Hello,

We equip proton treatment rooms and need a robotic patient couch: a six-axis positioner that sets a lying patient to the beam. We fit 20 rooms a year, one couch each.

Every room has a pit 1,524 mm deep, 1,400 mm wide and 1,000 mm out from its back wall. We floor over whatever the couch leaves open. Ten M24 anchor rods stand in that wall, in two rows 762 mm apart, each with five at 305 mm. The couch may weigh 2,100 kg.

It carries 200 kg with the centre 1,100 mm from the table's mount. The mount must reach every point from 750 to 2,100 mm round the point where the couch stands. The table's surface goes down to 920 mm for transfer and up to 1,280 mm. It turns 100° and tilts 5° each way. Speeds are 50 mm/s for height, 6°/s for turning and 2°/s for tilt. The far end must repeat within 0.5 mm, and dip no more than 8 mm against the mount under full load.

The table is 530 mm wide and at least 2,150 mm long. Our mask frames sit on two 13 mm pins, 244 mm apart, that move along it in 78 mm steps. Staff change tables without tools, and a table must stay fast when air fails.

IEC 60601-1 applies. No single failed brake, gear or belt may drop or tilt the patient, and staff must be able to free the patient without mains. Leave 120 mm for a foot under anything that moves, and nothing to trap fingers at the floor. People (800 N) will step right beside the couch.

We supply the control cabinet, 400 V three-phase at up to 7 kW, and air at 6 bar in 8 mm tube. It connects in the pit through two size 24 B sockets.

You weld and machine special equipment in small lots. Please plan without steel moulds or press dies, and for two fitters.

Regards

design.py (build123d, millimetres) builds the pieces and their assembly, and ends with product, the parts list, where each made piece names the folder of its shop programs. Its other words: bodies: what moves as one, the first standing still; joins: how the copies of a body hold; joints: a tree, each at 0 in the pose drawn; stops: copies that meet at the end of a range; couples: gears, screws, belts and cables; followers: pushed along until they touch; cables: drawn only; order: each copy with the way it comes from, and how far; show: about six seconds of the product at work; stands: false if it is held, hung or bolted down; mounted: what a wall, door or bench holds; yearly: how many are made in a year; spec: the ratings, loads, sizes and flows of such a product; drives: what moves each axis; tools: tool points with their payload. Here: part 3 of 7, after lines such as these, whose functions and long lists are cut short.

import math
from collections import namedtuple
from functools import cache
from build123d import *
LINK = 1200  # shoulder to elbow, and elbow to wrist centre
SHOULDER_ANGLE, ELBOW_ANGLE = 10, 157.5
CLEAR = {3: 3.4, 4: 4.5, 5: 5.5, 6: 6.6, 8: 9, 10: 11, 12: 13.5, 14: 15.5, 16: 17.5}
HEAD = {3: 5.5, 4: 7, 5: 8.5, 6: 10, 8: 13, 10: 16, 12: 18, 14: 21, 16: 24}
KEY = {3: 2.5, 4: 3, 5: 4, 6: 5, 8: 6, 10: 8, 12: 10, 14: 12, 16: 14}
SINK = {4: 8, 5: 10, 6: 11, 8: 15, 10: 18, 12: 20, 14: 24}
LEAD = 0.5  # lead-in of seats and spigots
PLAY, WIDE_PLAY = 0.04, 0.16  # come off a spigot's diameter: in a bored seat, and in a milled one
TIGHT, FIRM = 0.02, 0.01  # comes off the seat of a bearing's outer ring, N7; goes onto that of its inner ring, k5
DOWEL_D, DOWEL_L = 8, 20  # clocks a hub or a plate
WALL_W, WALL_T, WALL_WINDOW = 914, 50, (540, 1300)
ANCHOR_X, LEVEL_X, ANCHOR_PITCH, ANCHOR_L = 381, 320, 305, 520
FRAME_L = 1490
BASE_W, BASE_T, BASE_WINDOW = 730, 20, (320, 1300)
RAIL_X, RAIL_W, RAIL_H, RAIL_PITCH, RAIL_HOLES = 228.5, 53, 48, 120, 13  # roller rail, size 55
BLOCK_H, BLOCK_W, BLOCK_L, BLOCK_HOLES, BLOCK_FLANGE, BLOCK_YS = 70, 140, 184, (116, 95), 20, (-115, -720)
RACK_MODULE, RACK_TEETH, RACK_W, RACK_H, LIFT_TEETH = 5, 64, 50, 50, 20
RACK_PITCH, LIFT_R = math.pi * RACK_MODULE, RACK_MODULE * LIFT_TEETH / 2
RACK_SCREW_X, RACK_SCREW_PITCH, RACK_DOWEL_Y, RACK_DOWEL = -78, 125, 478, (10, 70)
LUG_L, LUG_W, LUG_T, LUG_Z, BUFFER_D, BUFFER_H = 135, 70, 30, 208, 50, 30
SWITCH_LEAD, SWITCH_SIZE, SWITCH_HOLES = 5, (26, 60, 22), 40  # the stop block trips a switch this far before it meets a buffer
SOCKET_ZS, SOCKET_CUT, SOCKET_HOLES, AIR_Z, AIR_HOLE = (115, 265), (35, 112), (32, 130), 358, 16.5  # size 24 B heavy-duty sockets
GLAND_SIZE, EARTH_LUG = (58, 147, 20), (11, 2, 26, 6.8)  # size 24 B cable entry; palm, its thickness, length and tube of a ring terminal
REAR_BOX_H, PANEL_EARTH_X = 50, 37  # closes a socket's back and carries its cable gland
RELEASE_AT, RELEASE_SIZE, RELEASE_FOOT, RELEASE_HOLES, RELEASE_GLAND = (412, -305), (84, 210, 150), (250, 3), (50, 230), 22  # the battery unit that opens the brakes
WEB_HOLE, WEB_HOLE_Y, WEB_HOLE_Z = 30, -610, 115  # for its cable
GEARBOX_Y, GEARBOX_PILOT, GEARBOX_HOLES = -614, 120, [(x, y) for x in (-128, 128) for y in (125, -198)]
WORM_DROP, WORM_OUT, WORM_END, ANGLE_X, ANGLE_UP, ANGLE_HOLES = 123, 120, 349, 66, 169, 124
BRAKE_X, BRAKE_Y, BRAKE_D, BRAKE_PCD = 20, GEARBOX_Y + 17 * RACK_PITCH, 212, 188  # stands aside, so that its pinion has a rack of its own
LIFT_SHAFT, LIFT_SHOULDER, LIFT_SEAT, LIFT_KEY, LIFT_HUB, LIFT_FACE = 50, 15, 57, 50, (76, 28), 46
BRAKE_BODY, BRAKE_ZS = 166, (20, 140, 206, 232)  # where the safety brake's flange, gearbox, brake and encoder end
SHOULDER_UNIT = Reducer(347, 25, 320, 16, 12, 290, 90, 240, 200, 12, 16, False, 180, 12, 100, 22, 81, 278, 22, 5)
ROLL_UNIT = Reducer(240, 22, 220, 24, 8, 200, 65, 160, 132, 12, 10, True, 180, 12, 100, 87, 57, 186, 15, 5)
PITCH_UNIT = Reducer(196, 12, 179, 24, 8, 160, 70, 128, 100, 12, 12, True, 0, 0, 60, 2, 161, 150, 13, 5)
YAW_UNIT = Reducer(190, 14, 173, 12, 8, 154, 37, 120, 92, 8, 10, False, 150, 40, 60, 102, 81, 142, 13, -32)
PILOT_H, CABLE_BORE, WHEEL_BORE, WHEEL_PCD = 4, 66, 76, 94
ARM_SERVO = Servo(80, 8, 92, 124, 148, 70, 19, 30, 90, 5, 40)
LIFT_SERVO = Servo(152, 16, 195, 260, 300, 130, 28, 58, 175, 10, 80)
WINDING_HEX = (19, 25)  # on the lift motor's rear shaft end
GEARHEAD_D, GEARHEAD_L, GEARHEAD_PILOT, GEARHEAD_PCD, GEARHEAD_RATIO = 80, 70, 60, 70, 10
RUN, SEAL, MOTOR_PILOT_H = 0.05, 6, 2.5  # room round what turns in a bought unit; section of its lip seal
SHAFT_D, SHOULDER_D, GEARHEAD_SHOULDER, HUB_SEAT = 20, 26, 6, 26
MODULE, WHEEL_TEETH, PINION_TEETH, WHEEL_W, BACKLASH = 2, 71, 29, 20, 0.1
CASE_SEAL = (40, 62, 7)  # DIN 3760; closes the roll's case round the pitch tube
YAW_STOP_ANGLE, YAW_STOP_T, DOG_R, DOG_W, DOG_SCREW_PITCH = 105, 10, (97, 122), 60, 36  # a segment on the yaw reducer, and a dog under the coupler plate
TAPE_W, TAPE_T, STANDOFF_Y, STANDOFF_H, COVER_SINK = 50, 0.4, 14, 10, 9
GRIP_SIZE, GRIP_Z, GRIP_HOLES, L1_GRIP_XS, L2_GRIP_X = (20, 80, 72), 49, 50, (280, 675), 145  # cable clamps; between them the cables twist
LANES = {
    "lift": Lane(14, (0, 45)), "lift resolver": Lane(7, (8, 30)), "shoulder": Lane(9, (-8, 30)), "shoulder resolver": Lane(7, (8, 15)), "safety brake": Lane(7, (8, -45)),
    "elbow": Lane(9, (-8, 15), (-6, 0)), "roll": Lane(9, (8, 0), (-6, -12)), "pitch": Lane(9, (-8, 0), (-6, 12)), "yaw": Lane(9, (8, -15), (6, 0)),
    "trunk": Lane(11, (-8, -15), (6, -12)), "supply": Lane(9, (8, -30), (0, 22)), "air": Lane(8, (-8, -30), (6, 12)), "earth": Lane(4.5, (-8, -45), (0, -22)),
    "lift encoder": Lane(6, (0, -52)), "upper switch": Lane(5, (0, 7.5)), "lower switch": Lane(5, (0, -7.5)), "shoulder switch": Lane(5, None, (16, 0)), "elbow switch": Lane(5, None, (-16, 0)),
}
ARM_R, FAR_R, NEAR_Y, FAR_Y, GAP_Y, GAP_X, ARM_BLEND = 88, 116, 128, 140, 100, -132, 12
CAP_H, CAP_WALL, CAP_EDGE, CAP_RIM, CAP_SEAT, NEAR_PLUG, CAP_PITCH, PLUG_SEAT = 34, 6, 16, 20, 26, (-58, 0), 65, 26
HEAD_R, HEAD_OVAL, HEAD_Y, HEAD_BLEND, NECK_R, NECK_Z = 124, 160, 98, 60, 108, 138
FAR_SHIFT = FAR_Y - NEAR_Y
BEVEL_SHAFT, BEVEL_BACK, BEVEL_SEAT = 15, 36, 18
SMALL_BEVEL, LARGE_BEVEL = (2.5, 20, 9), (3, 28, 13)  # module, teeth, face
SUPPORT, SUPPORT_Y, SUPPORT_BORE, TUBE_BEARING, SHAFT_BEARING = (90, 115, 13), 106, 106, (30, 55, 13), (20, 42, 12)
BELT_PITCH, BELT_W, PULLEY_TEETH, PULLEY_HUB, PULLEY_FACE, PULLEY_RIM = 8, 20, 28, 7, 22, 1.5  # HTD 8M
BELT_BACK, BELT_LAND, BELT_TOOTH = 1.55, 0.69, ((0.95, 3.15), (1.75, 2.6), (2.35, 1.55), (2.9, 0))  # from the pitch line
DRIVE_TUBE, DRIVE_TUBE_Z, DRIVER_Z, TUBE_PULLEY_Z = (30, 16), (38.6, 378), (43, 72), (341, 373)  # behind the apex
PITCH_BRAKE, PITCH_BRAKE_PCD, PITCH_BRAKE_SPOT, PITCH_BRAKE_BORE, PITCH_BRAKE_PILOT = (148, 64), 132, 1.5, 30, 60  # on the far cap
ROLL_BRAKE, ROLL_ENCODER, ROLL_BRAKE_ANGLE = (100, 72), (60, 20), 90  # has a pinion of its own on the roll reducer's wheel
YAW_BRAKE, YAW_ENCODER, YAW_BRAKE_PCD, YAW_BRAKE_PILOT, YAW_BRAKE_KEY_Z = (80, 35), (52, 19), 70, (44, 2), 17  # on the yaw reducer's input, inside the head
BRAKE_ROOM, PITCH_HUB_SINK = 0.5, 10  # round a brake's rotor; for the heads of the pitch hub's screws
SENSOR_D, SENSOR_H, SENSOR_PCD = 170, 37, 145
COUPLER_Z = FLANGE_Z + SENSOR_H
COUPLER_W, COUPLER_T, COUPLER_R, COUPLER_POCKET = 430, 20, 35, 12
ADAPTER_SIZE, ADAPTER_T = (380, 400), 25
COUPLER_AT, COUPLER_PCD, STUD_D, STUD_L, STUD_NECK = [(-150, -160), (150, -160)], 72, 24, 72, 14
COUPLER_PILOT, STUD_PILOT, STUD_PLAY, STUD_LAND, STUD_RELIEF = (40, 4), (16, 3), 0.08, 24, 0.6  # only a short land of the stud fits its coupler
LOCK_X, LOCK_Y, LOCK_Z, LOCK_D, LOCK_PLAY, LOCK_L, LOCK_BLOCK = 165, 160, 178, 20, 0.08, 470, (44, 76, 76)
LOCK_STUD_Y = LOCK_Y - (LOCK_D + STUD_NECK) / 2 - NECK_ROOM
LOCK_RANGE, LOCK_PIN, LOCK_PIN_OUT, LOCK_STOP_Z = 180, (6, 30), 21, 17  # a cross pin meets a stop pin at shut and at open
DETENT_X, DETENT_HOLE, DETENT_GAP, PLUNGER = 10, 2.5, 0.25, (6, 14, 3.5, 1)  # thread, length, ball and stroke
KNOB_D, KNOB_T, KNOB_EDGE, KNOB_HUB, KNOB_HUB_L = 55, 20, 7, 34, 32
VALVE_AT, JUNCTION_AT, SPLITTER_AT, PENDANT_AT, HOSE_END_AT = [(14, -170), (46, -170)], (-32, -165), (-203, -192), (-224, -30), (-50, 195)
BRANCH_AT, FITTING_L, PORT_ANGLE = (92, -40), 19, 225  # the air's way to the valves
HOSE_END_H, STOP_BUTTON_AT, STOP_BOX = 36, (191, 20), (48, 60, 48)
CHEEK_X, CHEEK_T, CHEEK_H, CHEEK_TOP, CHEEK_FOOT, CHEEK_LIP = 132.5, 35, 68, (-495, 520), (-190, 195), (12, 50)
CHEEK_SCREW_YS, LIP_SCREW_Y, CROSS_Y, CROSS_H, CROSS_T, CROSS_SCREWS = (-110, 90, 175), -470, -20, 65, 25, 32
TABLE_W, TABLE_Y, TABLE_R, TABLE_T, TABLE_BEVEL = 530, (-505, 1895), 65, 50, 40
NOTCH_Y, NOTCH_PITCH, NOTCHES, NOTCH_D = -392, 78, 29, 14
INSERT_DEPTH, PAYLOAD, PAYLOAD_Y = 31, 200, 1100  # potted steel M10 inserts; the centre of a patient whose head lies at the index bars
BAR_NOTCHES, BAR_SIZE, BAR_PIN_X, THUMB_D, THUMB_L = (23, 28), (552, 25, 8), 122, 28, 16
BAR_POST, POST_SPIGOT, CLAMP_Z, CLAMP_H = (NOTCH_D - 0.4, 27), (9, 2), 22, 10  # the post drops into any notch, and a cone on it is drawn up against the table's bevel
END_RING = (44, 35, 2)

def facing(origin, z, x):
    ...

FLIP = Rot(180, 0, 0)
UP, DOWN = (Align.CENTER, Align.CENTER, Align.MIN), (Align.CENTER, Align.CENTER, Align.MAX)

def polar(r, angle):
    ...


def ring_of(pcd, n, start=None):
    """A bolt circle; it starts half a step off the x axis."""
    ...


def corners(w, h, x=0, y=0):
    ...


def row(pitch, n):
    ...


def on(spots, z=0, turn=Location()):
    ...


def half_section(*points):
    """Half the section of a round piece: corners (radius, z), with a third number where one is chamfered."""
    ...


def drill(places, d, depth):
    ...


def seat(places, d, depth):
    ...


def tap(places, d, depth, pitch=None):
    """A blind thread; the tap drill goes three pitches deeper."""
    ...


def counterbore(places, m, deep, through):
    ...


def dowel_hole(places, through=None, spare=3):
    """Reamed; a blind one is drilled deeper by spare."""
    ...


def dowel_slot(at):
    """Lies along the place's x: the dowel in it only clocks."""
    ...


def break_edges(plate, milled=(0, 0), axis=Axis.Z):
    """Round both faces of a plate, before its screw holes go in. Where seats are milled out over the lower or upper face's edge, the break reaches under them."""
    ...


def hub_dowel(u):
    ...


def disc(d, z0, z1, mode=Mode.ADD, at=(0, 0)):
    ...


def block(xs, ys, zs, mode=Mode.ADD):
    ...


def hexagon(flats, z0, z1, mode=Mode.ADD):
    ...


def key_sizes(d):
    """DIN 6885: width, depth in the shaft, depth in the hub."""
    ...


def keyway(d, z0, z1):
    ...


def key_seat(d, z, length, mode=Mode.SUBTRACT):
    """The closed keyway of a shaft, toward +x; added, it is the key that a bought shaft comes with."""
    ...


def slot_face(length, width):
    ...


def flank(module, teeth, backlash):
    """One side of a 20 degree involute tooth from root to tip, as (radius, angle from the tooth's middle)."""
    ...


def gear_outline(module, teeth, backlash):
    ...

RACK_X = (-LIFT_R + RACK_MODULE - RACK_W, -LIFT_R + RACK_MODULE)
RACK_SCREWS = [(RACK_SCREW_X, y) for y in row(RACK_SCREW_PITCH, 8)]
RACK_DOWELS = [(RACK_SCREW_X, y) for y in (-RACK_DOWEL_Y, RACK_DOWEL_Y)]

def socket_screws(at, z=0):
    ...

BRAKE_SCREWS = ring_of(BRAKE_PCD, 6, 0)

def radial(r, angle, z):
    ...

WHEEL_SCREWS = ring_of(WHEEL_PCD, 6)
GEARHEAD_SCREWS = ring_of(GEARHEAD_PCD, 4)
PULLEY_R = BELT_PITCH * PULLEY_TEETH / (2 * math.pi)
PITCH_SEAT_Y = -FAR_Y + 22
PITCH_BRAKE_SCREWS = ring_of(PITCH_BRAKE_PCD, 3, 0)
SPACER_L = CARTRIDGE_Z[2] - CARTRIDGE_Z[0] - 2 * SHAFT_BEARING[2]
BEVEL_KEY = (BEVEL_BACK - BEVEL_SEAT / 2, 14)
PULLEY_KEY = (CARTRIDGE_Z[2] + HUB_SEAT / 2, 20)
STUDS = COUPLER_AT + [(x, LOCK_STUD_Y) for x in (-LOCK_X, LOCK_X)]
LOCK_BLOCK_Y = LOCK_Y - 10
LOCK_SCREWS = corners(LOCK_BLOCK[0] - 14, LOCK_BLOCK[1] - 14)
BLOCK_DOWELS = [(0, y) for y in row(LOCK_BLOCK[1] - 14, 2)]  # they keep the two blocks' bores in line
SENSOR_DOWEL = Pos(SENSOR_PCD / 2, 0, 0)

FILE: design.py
BLOCK_DOWEL_SLOTS, BLOCK_DOWEL_HOLES = [on([(x, LOCK_BLOCK_Y + y) for x in (-LOCK_X, LOCK_X)], 0, FLIP * Rot(0, 0, 90)) for _, y in BLOCK_DOWELS]
COUPLER_SLOTS = [SENSOR_DOWEL * FLIP, *BLOCK_DOWEL_SLOTS]
COUPLER_SCREWS = ring_of(COUPLER_PCD, 4)
FITTING_SCREWS = ([(x, y + dy) for x, y in (*VALVE_AT, JUNCTION_AT, STOP_BUTTON_AT) for dy in row(40, 2)] + [SPLITTER_AT, (PENDANT_AT[0] + 24, PENDANT_AT[1]), BRANCH_AT]
                  + [(HOSE_END_AT[0] + dx, HOSE_END_AT[1]) for dx in row(46, 2)])
DOG_AT, DOG_H = Rot(0, 0, YAW_STOP_ANGLE + 180 + SHOULDER_ANGLE + ELBOW_ANGLE) * Pos(sum(DOG_R) / 2, 0, 0), COUPLER_Z - NECK_Z - YAW_UNIT.t - 1
DOG_THREADS = on([(0, y) for y in row(DOG_SCREW_PITCH, 2)])
DOG_SCREWS = [tuple((DOG_AT * at).position)[:2] for at in DOG_THREADS]
CHEEK_SCREWS = [(x, y) for x in (-CHEEK_X, CHEEK_X) for y in CHEEK_SCREW_YS]
LIP_SCREWS = [(x, LIP_SCREW_Y) for x in (-CHEEK_X, CHEEK_X)]
PLATE_SIXES = [(x + dx, y + dy) for x, y in COUPLER_AT for dx, dy in COUPLER_SCREWS] + [(x + dx, LOCK_BLOCK_Y + dy) for x in (-LOCK_X, LOCK_X) for dx, dy in LOCK_SCREWS]
LOCK_STUD_PLACE, LOCK_SHAFT_PLACE = Pos(0, LOCK_STUD_Y - LOCK_BLOCK_Y, 0), facing((-LOCK_BLOCK[0] / 2, LOCK_Y - LOCK_BLOCK_Y, LOCK_Z - COUPLER_Z), (-1, 0, 0), (0, 1, 0))
LOCK_STOP_PLACES = [LOCK_SHAFT_PLACE * Pos((LOCK_PIN[0] + DOWEL_D) / 2, y, 0) for y in (-LOCK_STOP_Z, LOCK_STOP_Z)]
DETENT_PLACE = Pos(DETENT_X, LOCK_Y - LOCK_BLOCK_Y, -LOCK_BLOCK[2]) * FLIP
DETENT_DEPTH = LOCK_BLOCK[2] + LOCK_Z - COUPLER_Z - LOCK_D / 2  # from the block's underside to the shaft


def coupler_pockets():
    """They lighten the plate"""
    with BuildSketch() as outline:
        with Locations((-135, 0), (135, 0)):
            RectangleRounded(70, 190, 12)
    return outline.sketch


@cache
def make_coupler_plate():
    """Both faces are milled: its thickness sets the lock shaft's height in the studs' necks."""
    with BuildPart() as plate:
        with BuildSketch():
            RectangleRounded(COUPLER_W, COUPLER_W, COUPLER_R)
        extrude(amount=COUPLER_T)
        break_edges(plate)
        extrude(coupler_pockets().moved(Pos(0, 0, COUPLER_T)), amount=-COUPLER_POCKET, mode=Mode.SUBTRACT)
        seat([FLIP], YAW_UNIT.pilot, COUPLER_T)
        counterbore(on(ring_of(SENSOR_PCD, 8), COUPLER_T), 10, 11, COUPLER_T)
        dowel_hole(BLOCK_DOWEL_HOLES)
        for at in COUPLER_SLOTS:
            dowel_slot(at)
        seat(on(STUDS, COUPLER_T), STUD_D + 1, COUPLER_T)
        seat(on(COUPLER_AT, 0, FLIP), COUPLER_PILOT[0], COUPLER_PILOT[1] + LEAD)
        counterbore(on(DOG_SCREWS, COUPLER_T), 12, 12.5, COUPLER_T)
        counterbore(on(PLATE_SIXES, COUPLER_T), 6, 7, COUPLER_T)
        counterbore(on(FITTING_SCREWS, COUPLER_T), 4, 10, COUPLER_T)
    return plate.part


@cache
def make_yaw_dog():
    with BuildPart() as dog:
        Box(DOG_R[1] - DOG_R[0], DOG_W, DOG_H, align=DOWN)
        tap(DOG_THREADS, 12, 26)
    return dog.part


@cache
def make_lock_block():
    """Hangs under the coupler plate; the lock shaft crosses the bore of a stud."""
    with BuildPart() as body:
        with BuildSketch():
            RectangleRounded(*LOCK_BLOCK[:2], 5)
        extrude(amount=-LOCK_BLOCK[2])
        seat([LOCK_STUD_PLACE], STUD_D + 1, STUD_L - COUPLER_T + 3)
        seat([LOCK_SHAFT_PLACE], LOCK_D, LOCK_BLOCK[0])
        tap(on(LOCK_SCREWS), 6, 15)
        dowel_hole(LOCK_STOP_PLACES + on(BLOCK_DOWELS))
        drill([DETENT_PLACE], PLUNGER[0], DETENT_DEPTH + 2)
        drill([DETENT_PLACE], CLEAR[PLUNGER[0]], DETENT_DEPTH - PLUNGER[1] - 2)
    return body.part


KNOB_X = LOCK_X + LOCK_BLOCK[0] / 2 + 0.6
KNOB_SCREW = 14
LOCK_FLATS = [(x, way * z, width) for way in (-1, 1) for x, z, width in ((4.5, LOCK_X, 26), (9, KNOB_X + KNOB_SCREW, 12))]  # for the studs and the set screws
LOCK_PIN_PLACE = radial(LOCK_D / 2, 90, LOCK_X - LOCK_BLOCK[0] / 2 - DOWEL_L / 4)
DETENTS = [radial(LOCK_D / 2, a, x + DETENT_X) for x in (-LOCK_X, LOCK_X) for a in (-90, LOCK_RANGE - 90)]


@cache
def make_lock_shaft():
    """Round, it lies in the studs' necks; half a turn on, its two flats let them go. A ball clicks in at each end."""
    with BuildPart() as shaft:
        revolve(half_section((0, -LOCK_L / 2), ((LOCK_D - LOCK_PLAY) / 2, -LOCK_L / 2, 1), ((LOCK_D - LOCK_PLAY) / 2, LOCK_L / 2, 1), (0, LOCK_L / 2)), Axis.Z)
        for x, z, width in LOCK_FLATS:
            block((x, LOCK_D), (-LOCK_D, LOCK_D), (z - width / 2, z + width / 2), Mode.SUBTRACT)
        drill([LOCK_PIN_PLACE], LOCK_PIN[0], LOCK_D)
        drill(DETENTS, DETENT_HOLE, 2)
    return shaft.part


@cache
def make_lock_knob():
    top = KNOB_HUB_L + KNOB_T
    with BuildPart() as knob:
        disc(KNOB_D, KNOB_HUB_L, top)
        fillet(knob.edges().filter_by(GeomType.CIRCLE), KNOB_EDGE)
        disc(KNOB_HUB, 0, KNOB_HUB_L)
        seat([FLIP], LOCK_D, top - 3)
        drill([radial(KNOB_HUB / 2, 0, KNOB_SCREW)], 5, 10)
    return knob.part


# ---- Table
@cache
def make_adapter_plate():
    with BuildPart() as plate:
        with BuildSketch():
            RectangleRounded(*ADAPTER_SIZE, 3)
        extrude(amount=ADAPTER_T)
        seat(on(STUDS, 0, FLIP), STUD_PILOT[0], STUD_PILOT[1] + LEAD)
        tap(on(STUDS, 0, FLIP), 12, 17, 1)  # M12 x 1
        counterbore(on(CHEEK_SCREWS, 0, FLIP), 10, 11, ADAPTER_T)
    return plate.part


CHEEK_HOLES = [facing((y, CHEEK_H, 0), (0, 1, 0), (1, 0, 0)) for y in (*CHEEK_SCREW_YS, LIP_SCREW_Y)]
CHEEK_CROSS_HOLES = on([(CROSS_Y, CHEEK_H / 2 + y) for y in row(CROSS_SCREWS, 2)], CHEEK_T / 2)
CROSS_HALF = CHEEK_X - CHEEK_T / 2
CROSS_THREADS = [facing((way * CROSS_HALF, y, 0), (way, 0, 0), (0, 1, 0)) for way in (-1, 1) for y in row(CROSS_SCREWS, 2)]


@cache
def make_cheek():
    """x runs along the table, y up."""
    (rear, front), (lip, flat) = CHEEK_TOP, CHEEK_LIP
    with BuildPart() as cheek:
        with BuildSketch() as side:
            Polygon((CHEEK_FOOT[0], 0), (CHEEK_FOOT[1], 0), (front, CHEEK_H - 3), (front, CHEEK_H), (rear, CHEEK_H), (rear, CHEEK_H - lip), (rear + flat, CHEEK_H - lip), align=None)
            fillet(side.vertices().sort_by_distance((rear + flat, CHEEK_H - lip, 0))[0], 20)
        extrude(amount=CHEEK_T / 2, both=True)
        break_edges(cheek)
        drill(CHEEK_HOLES, CLEAR[10], CHEEK_H)
        drill(CHEEK_CROSS_HOLES, CLEAR[10], CHEEK_T)
    return cheek.part


@cache
def make_cross_web():
    with BuildPart() as web:
        Box(2 * CROSS_HALF, CROSS_H, CROSS_T)
        tap(CROSS_THREADS, 10, 24)
    return web.part


NOTCH_YS = [NOTCH_Y + k * NOTCH_PITCH for k in range(NOTCHES)]
BAR_ENDS = [(-TABLE_W / 2, 0), (TABLE_W / 2, 0)]
THUMB_SPOTS = [(x, NOTCH_YS[k]) for k in BAR_NOTCHES for x, _ in BAR_ENDS]


INSERTS = on(CHEEK_SCREWS + LIP_SCREWS, 0, FLIP)


@cache
def make_tabletop():
    """Bought: carbon skins of 2.5 on foam, as even as 11 of water. With EI = 1.9e11 N mm2 its far end sags 4 under 135 kg and 6 under 200."""
    half = TABLE_W / 2
    with BuildPart() as top:
        with BuildSketch():
            with Locations((0, sum(TABLE_Y) / 2)):
                RectangleRounded(TABLE_W, TABLE_Y[1] - TABLE_Y[0], TABLE_R)
            with Locations(*[(x, y) for x in (-half, half) for y in NOTCH_YS]):
                Circle(NOTCH_D / 2, mode=Mode.SUBTRACT)
        extrude(amount=TABLE_T)
        with BuildSketch(Plane.XZ):
            Polygon((half - TABLE_BEVEL, 0), (half + TABLE_T - TABLE_BEVEL, TABLE_T), (TABLE_BEVEL - TABLE_T - half, TABLE_T), (TABLE_BEVEL - half, 0), align=None)
        extrude(amount=2 * LINK, both=True, mode=Mode.INTERSECT)
        drill(INSERTS, 10, INSERT_DEPTH)
    return top.part


@cache
def make_index_bar():
    """A flat strip, so that the clamps bend it only along its plies: 43 MPa from 1 N m on a thumb screw."""
    with BuildPart() as bar:
        with BuildSketch():
            RectangleRounded(*BAR_SIZE[:2], 6)
        extrude(amount=BAR_SIZE[2])
        seat(on(BAR_ENDS, 0, FLIP), POST_SPIGOT[0], POST_SPIGOT[1] + 0.3)
        drill(on(BAR_ENDS, BAR_SIZE[2]), CLEAR[6], BAR_SIZE[2])
        drill(on([(-BAR_PIN_X, 0), (BAR_PIN_X, 0)], BAR_SIZE[2]), 10, BAR_SIZE[2])
    return bar.part


@cache
def make_bar_post():
    """A screw from above draws its shoulder against the bar, and the thumb screw goes in from below."""
    r, length, spigot, high = BAR_POST[0] / 2, BAR_POST[1], (POST_SPIGOT[0] - PLAY) / 2, POST_SPIGOT[1]
    with BuildPart() as post:
        revolve(half_section((0, -length), (r, -length, LEAD), (r, 0), (spigot, 0), (spigot, high, 0.3), (0, high)), Axis.Z)
        drill([Pos(0, 0, high)], 6, length + high)
    return post.part


CLAMP_BORE, CLAMP_TIP = BAR_POST[0] + 0.2, TABLE_BEVEL - CLAMP_Z - CLAMP_H
CLAMP_CONE = THUMB_D / 2 - CLAMP_TIP


@cache
def make_bar_clamp():
    """Its cone has the slope of the table's bevel."""
    with BuildPart() as clamp:
        revolve(half_section((CLAMP_BORE / 2, 0), (THUMB_D / 2, 0), (THUMB_D / 2, CLAMP_H - CLAMP_CONE), (CLAMP_TIP, CLAMP_H), (CLAMP_BORE / 2, CLAMP_H, 0.3)), Axis.Z)
    return clamp.part


@cache
def make_end_ring():
    with BuildPart() as ring:
        disc(END_RING[0], 0, END_RING[2])
        disc(END_RING[1], 0, END_RING[2], Mode.SUBTRACT)
    return ring.part


# ---- Bought: screws and small parts
@cache
def make_cap_screw(m, length):
    with BuildPart() as screw:
        revolve(half_section((0, -length), (m / 2, -length, LEAD), (m / 2, 0), (HEAD[m] / 2, 0), (HEAD[m] / 2, m, m / 10), (0, m)), Axis.Z)
        hexagon(KEY[m], 0.45 * m, m, Mode.SUBTRACT)
    return screw.part


@cache
def make_button_screw(length, m=4):
    r, height, key = {4: (3.8, 2.2, 2.5), 6: (5.25, 3.3, 4)}[m]
    with BuildPart() as screw:
        revolve(half_section((0, -length), (m / 2, -length, LEAD), (m / 2, 0), (r, 0), (r, 0.1 * m), (0.8 * r, 0.68 * height), (0.4 * m, height), (0, height)), Axis.Z)
        hexagon(key, 0.4 * height, height, Mode.SUBTRACT)
    return screw.part


@cache
def make_countersunk_screw(length, m=4):
    with BuildPart() as screw:
        revolve(half_section((0, -length), (m / 2, -length, 0.1 * m), (m / 2, -0.62 * m), (1.12 * m, 0), (0, 0)), Axis.Z)
        hexagon(0.625 * m, -0.45 * m, 0, Mode.SUBTRACT)
    return screw.part


@cache
def make_set_screw():
    with BuildPart() as screw:
        revolve(half_section((0, -8), (2.5, -8, 0.6), (2.5, 0), (0, 0)), Axis.Z)
        hexagon(2.5, -3, 0, Mode.SUBTRACT)
    return screw.part


@cache
def make_frame_bolt():
    with BuildPart() as bolt:
        hexagon(30, 0, 12.5)
        disc(20, -80, 0)
    return bolt.part


@cache
def make_levelling_sleeve():
    with BuildPart() as sleeve:
        disc(30, 0, 40)
        hexagon(46, BASE_T, BASE_T + 15)
        hexagon(32, 40, 50)
        disc(22, 0, 50, Mode.SUBTRACT)
    return sleeve.part


@cache
def make_anchor():
    with BuildPart() as anchor:
        disc(24, -ANCHOR_L, WALL_T)
        for z in (-160, -330, -500):
            disc(56, z, z + 5)
            hexagon(36, z - 19, z)
    return anchor.part


@cache
def make_ring(bore, outside, height):
    """A washer, a seal or one ring of a bearing."""
    with BuildPart() as ring:
        disc(outside, 0, height)
        disc(bore, 0, height, Mode.SUBTRACT)
    return ring.part


@cache
def make_o_ring(bore, cord):
    with BuildPart() as ring:
        Torus((bore + cord) / 2, cord / 2)
    return ring.part


def bearing_rings(size):
    bore, outside, width = size
    race = bore + (7 if bore < 30 else 8)
    return make_ring(bore, race, width), make_ring(race + 0.6, outside, width)


@cache
def make_dowel(d=DOWEL_D, length=DOWEL_L):
    with BuildPart() as pin:
        disc(d, 0, length)
        chamfer(pin.edges().filter_by(GeomType.CIRCLE), LEAD)
    return pin.part


@cache
def make_key(d, length):
    width, shaft, hub = key_sizes(d)
    with BuildPart() as key:
        extrude(slot_face(length, width), amount=shaft + hub - 0.3)
    return key.part


@cache
def make_circlip():
    with BuildPart() as clip:
        with BuildSketch():
            with Locations((0, 0.7)):
                Circle(17.1)
            with Locations((0, -14)):
                Rectangle(12, 9)
            Circle(14.3, mode=Mode.SUBTRACT)
            Rectangle(4.2, 25, align=(Align.CENTER, Align.MAX), mode=Mode.SUBTRACT)
            with Locations((-4.1, -16.6), (4.1, -16.6)):
                Circle(1, mode=Mode.SUBTRACT)
        extrude(amount=1.5)
    return clip.part


@cache
def make_bush():
    with BuildPart() as bush:
        disc(23, 0, 1)
        disc(17, -11, 0)
        disc(BEVEL_SHAFT + 0.06, -11, 1, Mode.SUBTRACT)
    return bush.part


@cache
def make_shaft_seal():
    """Its open side, toward +z, faces the grease."""
    r, outside, width = CASE_SEAL[0] / 2, CASE_SEAL[1] / 2, CASE_SEAL[2]
    with BuildPart() as seal:
        revolve(half_section((r + 1.5, 0), (outside, 0, 0.7), (outside, width, 0.7), (outside - 3, width), (outside - 3, 2), (r + 2, 2), (r + 2.5, width - 0.5), (r + 1.5, width - 0.5), (r - 0.3, width - 2), (r + 1.5, 2)), Axis.Z)
    return seal.part


@cache
def make_plunger_body():
    d, length, ball, _ = PLUNGER
    with BuildPart() as body:
        revolve(half_section((0, -length), (d / 2, -length, LEAD), (d / 2, 0, LEAD), (ball / 2 - 0.05, 0), (ball / 2 - 0.05, -0.2), (ball / 2 + RUN, -0.2), (ball / 2 + RUN, -0.6 * length), (0, -0.6 * length)), Axis.Z)
        block((-d, d), (-0.5, 0.5), (-length, 1.2 - length), Mode.SUBTRACT)
    return body.part


@cache
def make_plunger_ball():
    _, _, d, stroke = PLUNGER
    with BuildPart() as ball:
        with Locations((0, 0, stroke - d / 2)):
            Sphere(d / 2)
    return ball.part


@cache
def make_standoff():
    with BuildPart() as standoff:
        hexagon(7, 0, STANDOFF_H)
        disc(3.1, -1.05, 0)
        disc(4, -8, -1.05)
        drill([Pos(0, 0, STANDOFF_H)], 4, 8)
    return standoff.part


@cache
def make_screw_plug():
    with BuildPart() as plug:
        revolve(half_section((0, -12), (8, -12, 1), (8, -2.25), (6.8, -2.25), (6.8, 0), (10.5, 0), (10.5, 3, LEAD), (0, 3)), Axis.Z)
        hexagon(8, -4.5, 3, Mode.SUBTRACT)
    return plug.part

# ---- Bought: guides, rack and fittings of the pit
def rail_section(room=0):
    half = [(RAIL_W / 2, 0), (RAIL_W / 2, 14), (18, 22), (18, 28), (RAIL_W / 2, 36), (RAIL_W / 2, 41), (20, RAIL_H)]
    with BuildSketch(Plane.XZ) as outline:
        Polygon(*half, *[(-x, z) for x, z in half[::-1]], align=None)
        if room:
            offset(amount=room, kind=Kind.INTERSECTION)
    return outline.sketch


@cache
def make_rail():
    with BuildPart() as rail:
        extrude(rail_section(), amount=FRAME_L / 2, both=True)
        counterbore(on([(0, y) for y in row(RAIL_PITCH, RAIL_HOLES)], RAIL_H), 14, 20, RAIL_H)
    return rail.part


@cache
def make_runner_block():
    with BuildPart() as body:
        block((-48, 48), (-BLOCK_L / 2, BLOCK_L / 2), (10, BLOCK_H - 2))
        block((-BLOCK_W / 2, BLOCK_W / 2), (-65, 65), (BLOCK_H - BLOCK_FLANGE, BLOCK_H))
        extrude(rail_section(RUN), amount=BLOCK_L, both=True, mode=Mode.SUBTRACT)
        drill(on(corners(*BLOCK_HOLES), BLOCK_H), CLEAR[12], BLOCK_FLANGE)
    return body.part


@cache
def make_rack():
    side, half, root = math.tan(math.radians(20)), RACK_TEETH * RACK_PITCH / 2, -LIFT_R - 1.25 * RACK_MODULE
    gap = [(-LIFT_R + h, RACK_PITCH / 4 + h * side) for h in (RACK_MODULE, root + LIFT_R)]
    teeth = [(x, k * RACK_PITCH - half + y) for k in range(RACK_TEETH) for x, y in [*gap[::-1], *[(x, RACK_PITCH - y) for x, y in gap]]]
    with BuildPart() as rack:
        with BuildSketch():
            Polygon((RACK_X[0], -half), (root, -half), *teeth, (root, half), (RACK_X[0], half), align=None)
        extrude(amount=RACK_H)
        counterbore(on(RACK_SCREWS, RACK_H), 12, 13, RACK_H)
        drill(on(RACK_DOWELS, RACK_H), RACK_DOWEL[0], RACK_H)
    return rack.part


@cache
def make_lift_pinion():
    with BuildPart() as pinion:
        extrude(gear_outline(RACK_MODULE, LIFT_TEETH, 2 * BACKLASH).moved(Pos(0, 0, -LIFT_HUB[1])), amount=LIFT_FACE, dir=(0, 0, -1))
        disc(LIFT_HUB[0], -LIFT_HUB[1], 0)
        seat([Pos()], LIFT_SHAFT, LIFT_SEAT)
        disc(64, -LIFT_HUB[1] - LIFT_FACE, -LIFT_SEAT, Mode.SUBTRACT)
        with PolarLocations(0, 2):
            keyway(LIFT_SHAFT, -LIFT_SEAT, 0)
    return pinion.part


@cache
def make_buffer():
    with BuildPart() as buffer:
        disc(BUFFER_D, 0, BUFFER_H)
        disc(10, -28, 0)
        drill([Pos(0, 0, BUFFER_H)], 10, 10)
    return buffer.part


@cache
def make_limit_switch():
    height, length, width = SWITCH_SIZE
    with BuildPart() as switch:
        Box(length, width, height, align=UP)
        chamfer(switch.edges().group_by(Axis.Z)[-1], 1)
        counterbore(on([(x, 0) for x in row(SWITCH_HOLES, 2)], height), 4, 5, height)
    return switch.part


@cache
def make_socket():
    with BuildPart() as socket:
        for (width, length), height in (((43, 140), 4), ((43, 120), 28), ((SOCKET_CUT[0] - 1, SOCKET_CUT[1] - 1), -12)):
            with BuildSketch():
                RectangleRounded(width, length, 4)
            extrude(amount=height)
        block((-17, 17), (-55, 55), (16, 28), Mode.SUBTRACT)
        drill(on(corners(*SOCKET_HOLES), 4), CLEAR[4], 4)
    return socket.part


RELEASE_PORTS = [facing((0, way * RELEASE_SIZE[1] / 2, WEB_HOLE_Z - WALL_T), (0, way, 0), (1, 0, 0)) for way in (-1, 1)]


@cache
def make_release_unit():
    """Its cable leaves by the gland below; the socket on top is for its pendant."""
    with BuildPart() as box:
        Box(*RELEASE_SIZE, align=UP)
        fillet(box.edges().filter_by(Axis.Z), 6)
        Box(RELEASE_SIZE[0], *RELEASE_FOOT, align=UP)
        with Locations(*RELEASE_PORTS):
            disc(24, 0, RELEASE_GLAND)
        for at, d in zip(RELEASE_PORTS, (11, 18)):
            drill([at * Pos(0, 0, RELEASE_GLAND)], d, RELEASE_GLAND)
        drill(on(corners(*RELEASE_HOLES), RELEASE_FOOT[1]), CLEAR[6], RELEASE_FOOT[1])
    return box.part


REAR_BOX_THREADS = socket_screws(Pos()) + socket_screws(Pos(0, 0, -REAR_BOX_H) * FLIP)


@cache
def make_rear_box():
    with BuildPart() as box:
        with BuildSketch():
            RectangleRounded(*GLAND_SIZE[:2], 6)
            Rectangle(GLAND_SIZE[0] - 8, SOCKET_CUT[1], mode=Mode.SUBTRACT)
        extrude(amount=-REAR_BOX_H)
        drill(REAR_BOX_THREADS, 4, 11)
    return box.part


@cache
def make_cable_gland():
    with BuildPart() as gland:
        with BuildSketch():
            RectangleRounded(*GLAND_SIZE[:2], 6)
            for d, (u, v), _ in [lane for lane in LANES.values() if lane.gland]:
                with Locations((u, -v)):
                    Circle(d / 2 + RUN, mode=Mode.SUBTRACT)
        extrude(amount=GLAND_SIZE[2])
        drill(socket_screws(Pos(), GLAND_SIZE[2]), CLEAR[4], GLAND_SIZE[2])
    return gland.part


GRIP_THREADS = on([(0, y) for y in row(GRIP_HOLES, 2)], 0, FLIP)


@cache
def make_cable_clamp():
    with BuildPart() as clamp:
        Box(*GRIP_SIZE, align=UP)
        with BuildSketch(Plane.YZ):
            for d, _, (u, v) in [lane for lane in LANES.values() if lane.bore]:
                with Locations((v, GRIP_Z - u)):
                    Circle(d / 2 + RUN)
        extrude(amount=GRIP_SIZE[0], both=True, mode=Mode.SUBTRACT)
        drill(GRIP_THREADS, 6, 18)
    return clamp.part


@cache
def make_earth_lug():
    palm, t, length, tube = EARTH_LUG
    with BuildPart() as lug:
        disc(palm, 0, t)
        block((0, palm + 1), (-tube / 2, tube / 2), (0, t))
        with Locations(EARTH_WIRE):
            disc(tube, palm + 0.5 - length + palm / 2, 0)
            disc(tube - 2, -8, 0, Mode.SUBTRACT)
        disc(6.4, 0, t, Mode.SUBTRACT)
    return lug.part


EARTH_WIRE = facing((EARTH_LUG[2] - EARTH_LUG[0] / 2, 0, EARTH_LUG[3] / 2 + 0.2), (1, 0, 0), (0, 1, 0))


@cache
def make_air_inlet():
    with BuildPart() as inlet:
        hexagon(19, 0, 6)
        disc(16, -16, 0)
        disc(14, 6, 20)
        disc(8, -16, 20, Mode.SUBTRACT)
    return inlet.part


@cache
def make_inlet_nut():
    with BuildPart() as nut:
        hexagon(19, 0, 5)
        disc(16, 0, 5, Mode.SUBTRACT)
    return nut.part


# ---- Bought: motors and gearing. What turns is a row of steps (diameter, from, to).
def turning(steps):
    for step in steps:
        disc(*step)


def room_for(steps, at=Location()):
    with Locations(at):
        for d, z0, z1 in steps:
            disc(d + 2 * RUN, z0 - RUN, z1 + RUN, Mode.SUBTRACT)


def keyed_bore(d, z0, z1):
    disc(d, z0, z1, Mode.SUBTRACT)
    keyway(d, z0, z1)


def rotor_steps(s):
    neck = s.stator - 12
    return [(s.shaft, 0, s.out), (s.shaft + 3, -2 * s.flange, 0), (s.rotor, -neck, -2 * s.flange), (s.rotor * 3 / 8, 6 - s.length, -neck),
            (s.rotor * 5 / 4, 8 - s.brake, 12 - s.brake), (s.rotor * 5 / 8, 6 - s.length, -s.brake - 4)] + [(24, -s.length - 1, 6 - s.length)] * (s is LIFT_SERVO)


def servo_section(s, z):
    """A square with a flute at each corner, which lets the driver pass."""
    flute = HEAD[s.m] / 2 + 2
    width = s.side - s.pcd * math.sqrt(0.5) + 2 * flute
    with BuildSketch(Plane.XY.offset(z)) as outline:
        Rectangle(s.side, s.side)
        with Locations(*corners(s.side, s.side)):
            RectangleRounded(width, width, flute, mode=Mode.SUBTRACT)
    return outline.sketch


def servo_plugs(s):
    """The ends of the power and the resolver plug."""
    return [facing((0, s.side / 2 + 26, z), (0, 1, 0), (1, 0, 0)) for z in (18 - s.stator, -(s.brake + s.length) / 2)]


def plug(at):
    with Locations(at):
        disc(22, -26, -22)
        disc(17, -22, -16)
        disc(21, -16, 0)


@cache
def make_servo_stator(s):
    with BuildPart() as stator:
        with BuildSketch():
            RectangleRounded(s.side, s.side, s.side / 10)
        extrude(amount=-s.flange)
        extrude(servo_section(s, -s.flange), amount=s.flange - s.stator)
        disc(s.pilot - PLAY, 0, MOTOR_PILOT_H)
        plug(servo_plugs(s)[0])
        drill(on(ring_of(s.pcd, 4)), CLEAR[s.m], s.flange)
        room_for(rotor_steps(s))
        disc(s.shaft + 8, 0, MOTOR_PILOT_H, Mode.SUBTRACT)
    return stator.part


@cache
def make_servo_brake(s):
    with BuildPart() as brake:
        extrude(servo_section(s, -s.stator), amount=s.stator - s.brake)
        room_for(rotor_steps(s))
    return brake.part


@cache
def make_servo_resolver(s):
    with BuildPart() as resolver:
        extrude(servo_section(s, -s.brake), amount=s.brake - s.length)
        plug(servo_plugs(s)[1])
        room_for(rotor_steps(s))
    return resolver.part


@cache
def make_servo_rotor(s):
    with BuildPart() as rotor:
        turning(rotor_steps(s))
        key_seat(s.shaft, s.out / 2 + 2, s.out - 10, Mode.ADD)
        if s is LIFT_SERVO:
            hexagon(WINDING_HEX[0], -s.length - WINDING_HEX[1], -s.length)
    return rotor.part


def motor_seat(s, at):
    """Recess and threads for a servo whose flange lies on at."""
    drill([at * FLIP], s.pilot, MOTOR_PILOT_H + LEAD)
    drill(motor_threads(s, at), s.m, 3 * s.m)


def motor_threads(s, at):
    return [at * spot for spot in on(ring_of(s.pcd, 4), 0, FLIP)]


SHAFT_END = GEARHEAD_SHOULDER + HUB_SEAT - 0.5
GEARHEAD_OUT = [(SHAFT_D, GEARHEAD_SHOULDER, SHAFT_END), (SHOULDER_D, -20, GEARHEAD_SHOULDER), (50, -33, -20)]
GEARHEAD_IN = [(34, 4 - GEARHEAD_L, -33.2), (10, -33.2, -23)]
MOTOR_FACE = Pos(0, 0, -GEARHEAD_L)


@cache
def make_gearhead_case():
    with BuildPart() as case:
        with BuildSketch(Plane.XY.offset(-GEARHEAD_L)):
            RectangleRounded(ARM_SERVO.side, ARM_SERVO.side, 8)
        extrude(amount=18)
        disc(GEARHEAD_D - 1, -GEARHEAD_L, 0)
        disc(GEARHEAD_PILOT - PLAY, 0, 3)
        room_for(GEARHEAD_OUT + [(34, -GEARHEAD_L, -33)])
        motor_seat(ARM_SERVO, MOTOR_FACE)
        drill(on(GEARHEAD_SCREWS), 6, 14)
    return case.part


@cache
def make_gearhead_output():
    with BuildPart() as shaft:
        turning(GEARHEAD_OUT)
        room_for(GEARHEAD_IN[1:])
        key_seat(SHAFT_D, GEARHEAD_SHOULDER + HUB_SEAT / 2, 20, Mode.ADD)
        drill([Pos(0, 0, SHAFT_END)], 6, 18)
    return shaft.part


@cache
def make_gearhead_input():
    with BuildPart() as sleeve:
        turning(GEARHEAD_IN)
        keyed_bore(ARM_SERVO.shaft, -GEARHEAD_L, ARM_SERVO.out + 1 - GEARHEAD_L)
    return sleeve.part


BRAKE_HUB_Z = HUB_SEAT + SPACER_L  # the pitch input carries pulley, spacer and brake hub under one screw
YAW_BRAKE_FACE, YAW_BRAKE_SCREWS = Pos(0, 0, -YAW_UNIT.deep) * FLIP, ring_of(YAW_BRAKE_PCD, 4)  # the yaw reducer's motor flange
YAW_BRAKE_THREADS = [YAW_BRAKE_FACE * at for at in on(YAW_BRAKE_SCREWS)]


def input_steps(u):
    if u is PITCH_UNIT:
        return [(SHAFT_D, 0.5 - HUB_SEAT - BRAKE_HUB_Z - u.reach, -u.reach), (SHOULDER_D, -u.reach, 8), (50, 8, u.height - 15)]
    if u is YAW_UNIT:
        return [(BEVEL_SHAFT, 0.5 - BEVEL_SEAT - u.reach, -u.reach), (SHAFT_D, -u.reach, 3 - u.deep), (SHOULDER_D, 3 - u.deep, 6 - u.deep), (50, 6 - u.deep, 12)]
    return [(WHEEL_BORE - PLAY, -u.reach - 5, -u.reach), (108, -u.reach, 16 - u.reach), (84, 16 - u.reach, u.height - 25), (96, u.height - 25, u.height - 15)]


def main_bearing(u):
    return u.hub, u.race, u.race_w


def main_bearing_zs(u):
    return u.race_z, u.height - 3 - SEAL - u.race_w


def seal_z(u):
    return u.height - 2 - SEAL


@cache
def make_reducer_case(u):
    _, outside, width = main_bearing(u)
    with BuildPart() as case:
        revolve(half_section((0, 0), (u.flange / 2, 0, 1), (u.flange / 2, u.t, 1), ((u.body - WIDE_PLAY) / 2, u.t), ((u.body - WIDE_PLAY) / 2, u.height - 2, 1), (0, u.height - 2)), Axis.Z)
        if u.spigot:
            revolve(half_section((0, 0), ((u.spigot - WIDE_PLAY) / 2, 0), ((u.spigot - WIDE_PLAY) / 2, -u.deep, LEAD), (0, -u.deep)), Axis.Z)
        disc(u.hub + 1, -u.deep if u.through else u.race_z - 1, u.height, Mode.SUBTRACT)
        for z in main_bearing_zs(u):
            disc(outside, z, z + width, Mode.SUBTRACT)
        disc(u.hub + 2 * SEAL, seal_z(u), u.height, Mode.SUBTRACT)
        room_for(input_steps(u))
        drill(on(ring_of(u.pcd, u.n), u.t), CLEAR[u.m], u.t)
        if u is YAW_UNIT:
            seat([YAW_BRAKE_FACE], YAW_BRAKE_PILOT[0], YAW_BRAKE_PILOT[1] + 1)
            drill(YAW_BRAKE_THREADS, 5, 7)
    return case.part


@cache
def make_seal(u):
    r = u.hub / 2
    with BuildPart() as seal:
        revolve(half_section((r + 0.5, 0), (r + SEAL, 0), (r + SEAL, SEAL), (r + 0.5, SEAL), (r - 0.8, SEAL - 1.5), (r - 0.8, SEAL - 2.5)), Axis.Z)
    return seal.part


def hub_spots(u):
    return on(ring_of(u.hub_pcd, u.hub_n), u.height)


@cache
def make_reducer_hub(u):
    with BuildPart() as hub:
        disc(u.hub - RUN, 0 if u.through else u.race_z - 1 + RUN, u.height)
        pilot = (u.pilot - (WIDE_PLAY if u is SHOULDER_UNIT else PLAY)) / 2
        revolve(half_section((0, u.height), (pilot, u.height), (pilot, u.height + PILOT_H, LEAD), (0, u.height + PILOT_H)), Axis.Z)
        room_for(input_steps(u))
        if u.pilot > CABLE_BORE:
            disc(CABLE_BORE, 0, u.height + PILOT_H, Mode.SUBTRACT)
        drill(hub_spots(u), *((CLEAR[u.hub_m], u.height) if u.through else (u.hub_m, 2 * u.hub_m + 4)))
        spare = 0 if u in (ROLL_UNIT, PITCH_UNIT) else 1  # the other three slip over dowels that stand in link 1 and in the force sensor
        drill([hub_dowel(u) * Pos(0, 0, u.height)], DOWEL_D + (RUN if u is YAW_UNIT else 0), DOWEL_L / 2 + spare)
        if u is PITCH_UNIT:
            drill(on(ring_of(u.hub_pcd, u.hub_n), 0, FLIP), SINK[u.hub_m], PITCH_HUB_SINK)
    return hub.part


def input_end(u):
    return Pos(0, 0, input_steps(u)[0][1]) * FLIP


@cache
def make_reducer_input(u):
    d, z0, z1 = input_steps(u)[0]
    with BuildPart() as shaft:
        turning(input_steps(u))
        if u in (PITCH_UNIT, YAW_UNIT):
            key_seat(d, *((z1 - HUB_SEAT / 2, PULLEY_KEY[1]) if u is PITCH_UNIT else (z1 - BEVEL_SEAT / 2, BEVEL_KEY[1])), Mode.ADD)
            drill([input_end(u)], *((6, 18) if u is PITCH_UNIT else (5, 14)))
        else:
            disc(48 if u is ROLL_UNIT else CABLE_BORE, z0, u.height, Mode.SUBTRACT)
            drill(on(WHEEL_SCREWS, z1, FLIP), 6, 15)
        if u is PITCH_UNIT:
            key_seat(d, z1 - BRAKE_HUB_Z - HUB_SEAT / 2, PULLEY_KEY[1])
        if u is YAW_UNIT:
            key_seat(SHAFT_D, -u.deep - YAW_BRAKE_KEY_Z, PULLEY_KEY[1], Mode.ADD)
        if u is ROLL_UNIT:
            seat([input_end(u)], TUBE_BEARING[1] - TIGHT, TUBE_BEARING[2] + 1)
    return shaft.part


LIFT_TIP = 0.5 - LIFT_SHOULDER - LIFT_SEAT
LIFT_NOSE = [(LIFT_SHAFT, LIFT_TIP, -LIFT_SHOULDER)]
WORM_WHEEL = LIFT_NOSE + [(64, -LIFT_SHOULDER, WORM_OUT - 25), (200, WORM_OUT - 25, WORM_OUT + 25), (64, WORM_OUT + 25, 2 * WORM_OUT + 14)]
BRAKE_ROTOR = LIFT_NOSE + [(64, -LIFT_SHOULDER, 60), (120, 60, 100)]
BRAKE_DISC = [(23.9, 88.1, 100.1), (30, 100.1, 152), (130, 152, 163), (30, 163, 200), (12, 200, 226)]
WORM = [(45, -110, 270), (60, 270, WORM_END - 1)]
WORM_AXIS = facing((0, -WORM_DROP, WORM_OUT), (1, 0, 0), (0, 1, 0))
ANGLE_SPOTS = corners(ANGLE_HOLES, ANGLE_HOLES)
ANGLE_OUT, ANGLE_IN = [(32, -50, 0), (50, 0, 30), (90, 30, 42), (30, 42, 110)], [(50, 4, 66), (24, 66, 124), (47, 124, 144)]
ANGLE_MOTOR = facing((ANGLE_UP, 0, ANGLE_X), (-1, 0, 0), (0, -1, 0))


def lift_shaft(steps):
    with BuildPart() as shaft:
        turning(steps)
        key_seat(LIFT_SHAFT, -LIFT_SHOULDER - LIFT_SEAT / 2, LIFT_KEY, Mode.ADD)
        add(shaft.part.rotate(Axis.Z, 180))  # a second key
        drill([Pos(0, 0, LIFT_TIP) * FLIP], 12, 32)
        drill([Pos(0, 0, steps[-1][2])], 24, 12)
    return shaft.part


@cache
def make_worm_case():
    with BuildPart() as case:
        block((-150, 150), (-218, 145), (0, 2 * WORM_OUT))
        with BuildSketch(Plane.XY.offset(25)):
            with Locations(*[(x + math.copysign(10, x), y + math.copysign(10, y)) for x, y in GEARBOX_HOLES]):
                RectangleRounded(60, 60, 12)
        extrude(amount=2 * WORM_OUT, mode=Mode.SUBTRACT)
        turning([(276, 2 * WORM_OUT, 2 * WORM_OUT + 8), (160, 2 * WORM_OUT + 8, 2 * WORM_OUT + 14), (GEARBOX_PILOT - WIDE_PLAY, -12, 0)])
        with BuildSketch(Plane.XY.offset(WORM_OUT)):
            Polygon((150, -40), (290, -40), (150, 100), align=None)
        extrude(amount=10, both=True)
        with Locations(WORM_AXIS):
            block((-87, 87), (-87, 87), (150, 255))
            block((-100, 100), (-100, 100), (255, WORM_END))
        disc(270, 30, 2 * WORM_OUT - 30, Mode.SUBTRACT)
        room_for(WORM_WHEEL)
        room_for(WORM, WORM_AXIS)
        drill([WORM_AXIS * Pos(0, 0, WORM_END)], 61, 1)
        drill([WORM_AXIS * at for at in on(ANGLE_SPOTS, WORM_END)], 10, 26)
        drill(on(GEARBOX_HOLES, 25), CLEAR[16], 25)
    return case.part


@cache
def make_worm_wheel():
    return lift_shaft(WORM_WHEEL)


@cache
def make_worm():
    with BuildPart() as worm:
        turning(WORM)
        keyed_bore(32, WORM_END - 52, WORM_END)
    return worm.part


@cache
def make_angle_case():
    with BuildPart() as case:
        with BuildSketch():
            RectangleRounded(150, 150, 10)
        extrude(amount=14)
        turning([(120, 14, 124), (100, 124, 131)])
        with Locations(ANGLE_MOTOR):
            Box(LIFT_SERVO.side, LIFT_SERVO.side, 39, align=UP)
            add(Solid.revolve(half_section((0, 39), (74, 39), (64, 67), (40, 119), (40, 140), (0, 140)), 360, Axis.Z))
        room_for(ANGLE_OUT)
        room_for(ANGLE_IN + [(50, 0, 4)], ANGLE_MOTOR)
        motor_seat(LIFT_SERVO, ANGLE_MOTOR)
        drill(on(ANGLE_SPOTS, 14), CLEAR[10], 14)
    return case.part


@cache
def make_angle_output():
    with BuildPart() as shaft:
        turning(ANGLE_OUT)
        key_seat(32, -26, 40, Mode.ADD)
    return shaft.part


@cache
def make_angle_input():
    with BuildPart() as sleeve:
        turning(ANGLE_IN)
        keyed_bore(LIFT_SERVO.shaft, 0, LIFT_SERVO.out + 1)
    return sleeve.part


@cache
def make_brake_case():
    with BuildPart() as case:
        flange, gearbox, brake, encoder = BRAKE_ZS
        turning([(GEARBOX_PILOT - WIDE_PLAY, -12, 0), (BRAKE_D, 0, flange), (BRAKE_BODY - 6, flange, gearbox), (BRAKE_BODY, gearbox, brake), (112, brake, encoder)])
        room_for(BRAKE_ROTOR + BRAKE_DISC)
        drill(on(BRAKE_SCREWS, flange), CLEAR[12], flange)
    return case.part


@cache
def make_brake_rotor():
    return lift_shaft(BRAKE_ROTOR)


@cache
def make_brake_disc():
    with BuildPart() as shaft:
        turning(BRAKE_DISC)
    return shaft.part


PITCH_BRAKE_Z = CAP_H - PITCH_BRAKE_SPOT
PITCH_ROTOR_AT = Pos(0, 0, BRAKE_HUB_Z - PITCH_BRAKE_Z - FAR_Y - PITCH_SEAT_Y + PITCH_UNIT.t + PITCH_UNIT.reach)
PITCH_ROTOR, PITCH_BRAKE_THREADS = [(42, 0, HUB_SEAT), (116, 0, 10)], on(PITCH_BRAKE_SCREWS, 0, FLIP)
ROLL_ROTOR = [GEARHEAD_OUT[0], (SHOULDER_D, -ROLL_BRAKE[1] - 12, GEARHEAD_SHOULDER), (90, -52, -44)]
YAW_ROTOR = [(32, -YAW_BRAKE_PILOT[1], YAW_BRAKE[1] + YAW_ENCODER[1]), (61, 24, 30)]


def rotor_room(steps, at=Location()):
    room_for([(d + 2 * BRAKE_ROOM, z0, z1) for d, z0, z1 in steps], at)


@cache
def make_pitch_brake():
    bore, pilot, (d, length) = PITCH_BRAKE_BORE / 2, (PITCH_BRAKE_PILOT - PLAY) / 2, PITCH_BRAKE
    with BuildPart() as body:
        revolve(half_section((bore, -PILOT_H), (pilot, -PILOT_H, LEAD), (pilot, 0), (d / 2, 0, 1), (d / 2, length, 4), (bore, length, 1)), Axis.Z)
        rotor_room(PITCH_ROTOR, PITCH_ROTOR_AT)
        drill(PITCH_BRAKE_THREADS, 6, 14)
    return body.part


@cache
def make_pitch_brake_rotor():
    with BuildPart() as rotor:
        turning(PITCH_ROTOR)
        keyed_bore(SHAFT_D, 0, HUB_SEAT)
    return rotor.part


@cache
def make_roll_brake():
    (d, length), (encoder, more), pilot = ROLL_BRAKE, ROLL_ENCODER, (GEARHEAD_PILOT - PLAY) / 2
    with BuildPart() as body:
        revolve(half_section((0, 3), (pilot, 3, LEAD), (pilot, 0), (d / 2, 0, 1), (d / 2, -length, 2), (encoder / 2, -length), (encoder / 2, -length - more, 2), (0, -length - more)), Axis.Z)
        room_for(ROLL_ROTOR)
        rotor_room(ROLL_ROTOR[-1:])
        drill(on(GEARHEAD_SCREWS), 6, 14)
    return body.part


@cache
def make_roll_brake_rotor():
    with BuildPart() as shaft:
        turning(ROLL_ROTOR)
        key_seat(SHAFT_D, GEARHEAD_SHOULDER + HUB_SEAT / 2, PULLEY_KEY[1], Mode.ADD)
        drill([Pos(0, 0, SHAFT_END)], 6, 18)
    return shaft.part


@cache
def make_yaw_brake():
    (d, length), (encoder, more), pilot, high = YAW_BRAKE, YAW_ENCODER, (YAW_BRAKE_PILOT[0] - PLAY) / 2, YAW_BRAKE_PILOT[1]
    with BuildPart() as body:
        revolve(half_section((0, -high), (pilot, -high, LEAD), (pilot, 0), (d / 2, 0, LEAD), (d / 2, length, LEAD), (encoder / 2, length), (encoder / 2, length + more, 2), (0, length + more)), Axis.Z)
        room_for(YAW_ROTOR)
        rotor_room(YAW_ROTOR[-1:])
        drill(on(YAW_BRAKE_SCREWS, length), CLEAR[5], length)
    return body.part


@cache
def make_yaw_brake_rotor():
    with BuildPart() as rotor:
        turning(YAW_ROTOR)
        keyed_bore(SHAFT_D, *YAW_ROTOR[0][1:])
    return rotor.part


# ---- Bought: gears, pulleys and belts of the wrist
def mitre_gear(size, bore, front, back, hub):
    """Straight teeth that run to the apex, the origin; a tooth stands a quarter of a pitch off the x axis."""
    (module, teeth, face), c = size, math.sqrt(0.5)
    r = module * teeth / 2
    heel, toe = [lambda h, k=k: (k * (r + h * c), k * (r - h * c)) for k in (1, 1 - face * c / r)]
    low, boss = -1.6 * module, (21 if bore > BEVEL_SHAFT else 11)
    side = flank(module, teeth / c, 2 * BACKLASH)
    points = [[Vector(*polar(q * c, way * (180 / teeth - a / c)), 2 * r - q * c) for q, a in side + [(side[-1][0] + 1, side[-1][1])]] for way in (1, -1)]
    sections = []
    for k in (1.1, 0.6):
        a, b = [[p * (k * 2 * r / (p.X + p.Z)) for p in half] for half in points]
        sections.append(Wire([Edge.make_line(b[0], a[0]), Edge.make_line(a[0], a[1]), Edge.make_three_point_arc(*a[1:4]), Edge.make_line(a[3], a[4]),
                              Edge.make_line(a[4], b[4]), Edge.make_line(b[4], b[3]), Edge.make_three_point_arc(*b[3:0:-1]), Edge.make_line(b[1], b[0])]))
    with BuildPart() as gear:
        revolve(half_section(toe(module), heel(module), heel(low), (hub / 2, heel(low)[1]), (hub / 2, back - 1), (bore / 2 + 3.5, back - 1), (bore / 2 + 3.5, back),
                             (bore / 2, back, LEAD), (bore / 2, front), (boss, front), (boss, toe(low)[1]), toe(low)), Axis.Z)
        with PolarLocations(0, teeth, 270 / teeth):
            add(Solid.make_loft(sections, True), mode=Mode.SUBTRACT)
        keyway(bore, front, back)
    return gear.part


@cache
def make_small_bevel():
    return mitre_gear(SMALL_BEVEL, BEVEL_SHAFT, BEVEL_BACK - BEVEL_SEAT, BEVEL_BACK, 30)


@cache
def make_driven_bevel():
    return mitre_gear(LARGE_BEVEL, BEVEL_SHAFT, BEVEL_BACK - BEVEL_SEAT + FAR_SHIFT, BEVEL_BACK + FAR_SHIFT, 40)


@cache
def make_driving_bevel():
    return mitre_gear(LARGE_BEVEL, DRIVE_TUBE[0], *DRIVER_Z, 48)


def pulley_outline():
    tip = PULLEY_R - BELT_LAND - RUN
    with BuildSketch() as outline:
        Circle(tip)
        with PolarLocations(tip - 0.7, PULLEY_TEETH, 180 / PULLEY_TEETH):
            Circle(3, mode=Mode.SUBTRACT)
    return outline.sketch


def pulley(bore, hub, seat_length, flange):
    """The origin lies in the face of the hub."""
    rim = hub + PULLEY_RIM
    with BuildPart() as wheel:
        extrude(pulley_outline().moved(Pos(0, 0, rim)), amount=PULLEY_FACE)
        turning([(bore + 7, 0, 1), (bore + 16, 1, hub), (flange, hub, rim), (flange, rim + PULLEY_FACE, rim + PULLEY_FACE + PULLEY_RIM)])
        keyed_bore(bore, 0, seat_length)
        disc(bore + 7, seat_length, seat_length + PULLEY_FACE, Mode.SUBTRACT)
    return wheel.part


TUBE_PULLEY_L = TUBE_PULLEY_Z[1] - TUBE_PULLEY_Z[0]


@cache
def make_pulley():
    return pulley(SHAFT_D, PULLEY_HUB, HUB_SEAT, 76)


@cache
def make_tube_pulley():
    """Without flanges, so that the belt slides on."""
    return pulley(DRIVE_TUBE[0], TUBE_PULLEY_L - PULLEY_FACE - 2 * PULLEY_RIM, TUBE_PULLEY_L, 60)


IDLER_AXLE = [(20, 0, PULLEY_RIM - RUN), (12, 0, PULLEY_RIM + PULLEY_FACE), (20, PULLEY_FACE - 2, PULLEY_RIM + PULLEY_FACE)]


@cache
def make_idler():
    with BuildPart() as wheel:
        extrude(pulley_outline().moved(Pos(0, 0, PULLEY_RIM)), amount=PULLEY_FACE)
        room_for(IDLER_AXLE[1:])
    return wheel.part
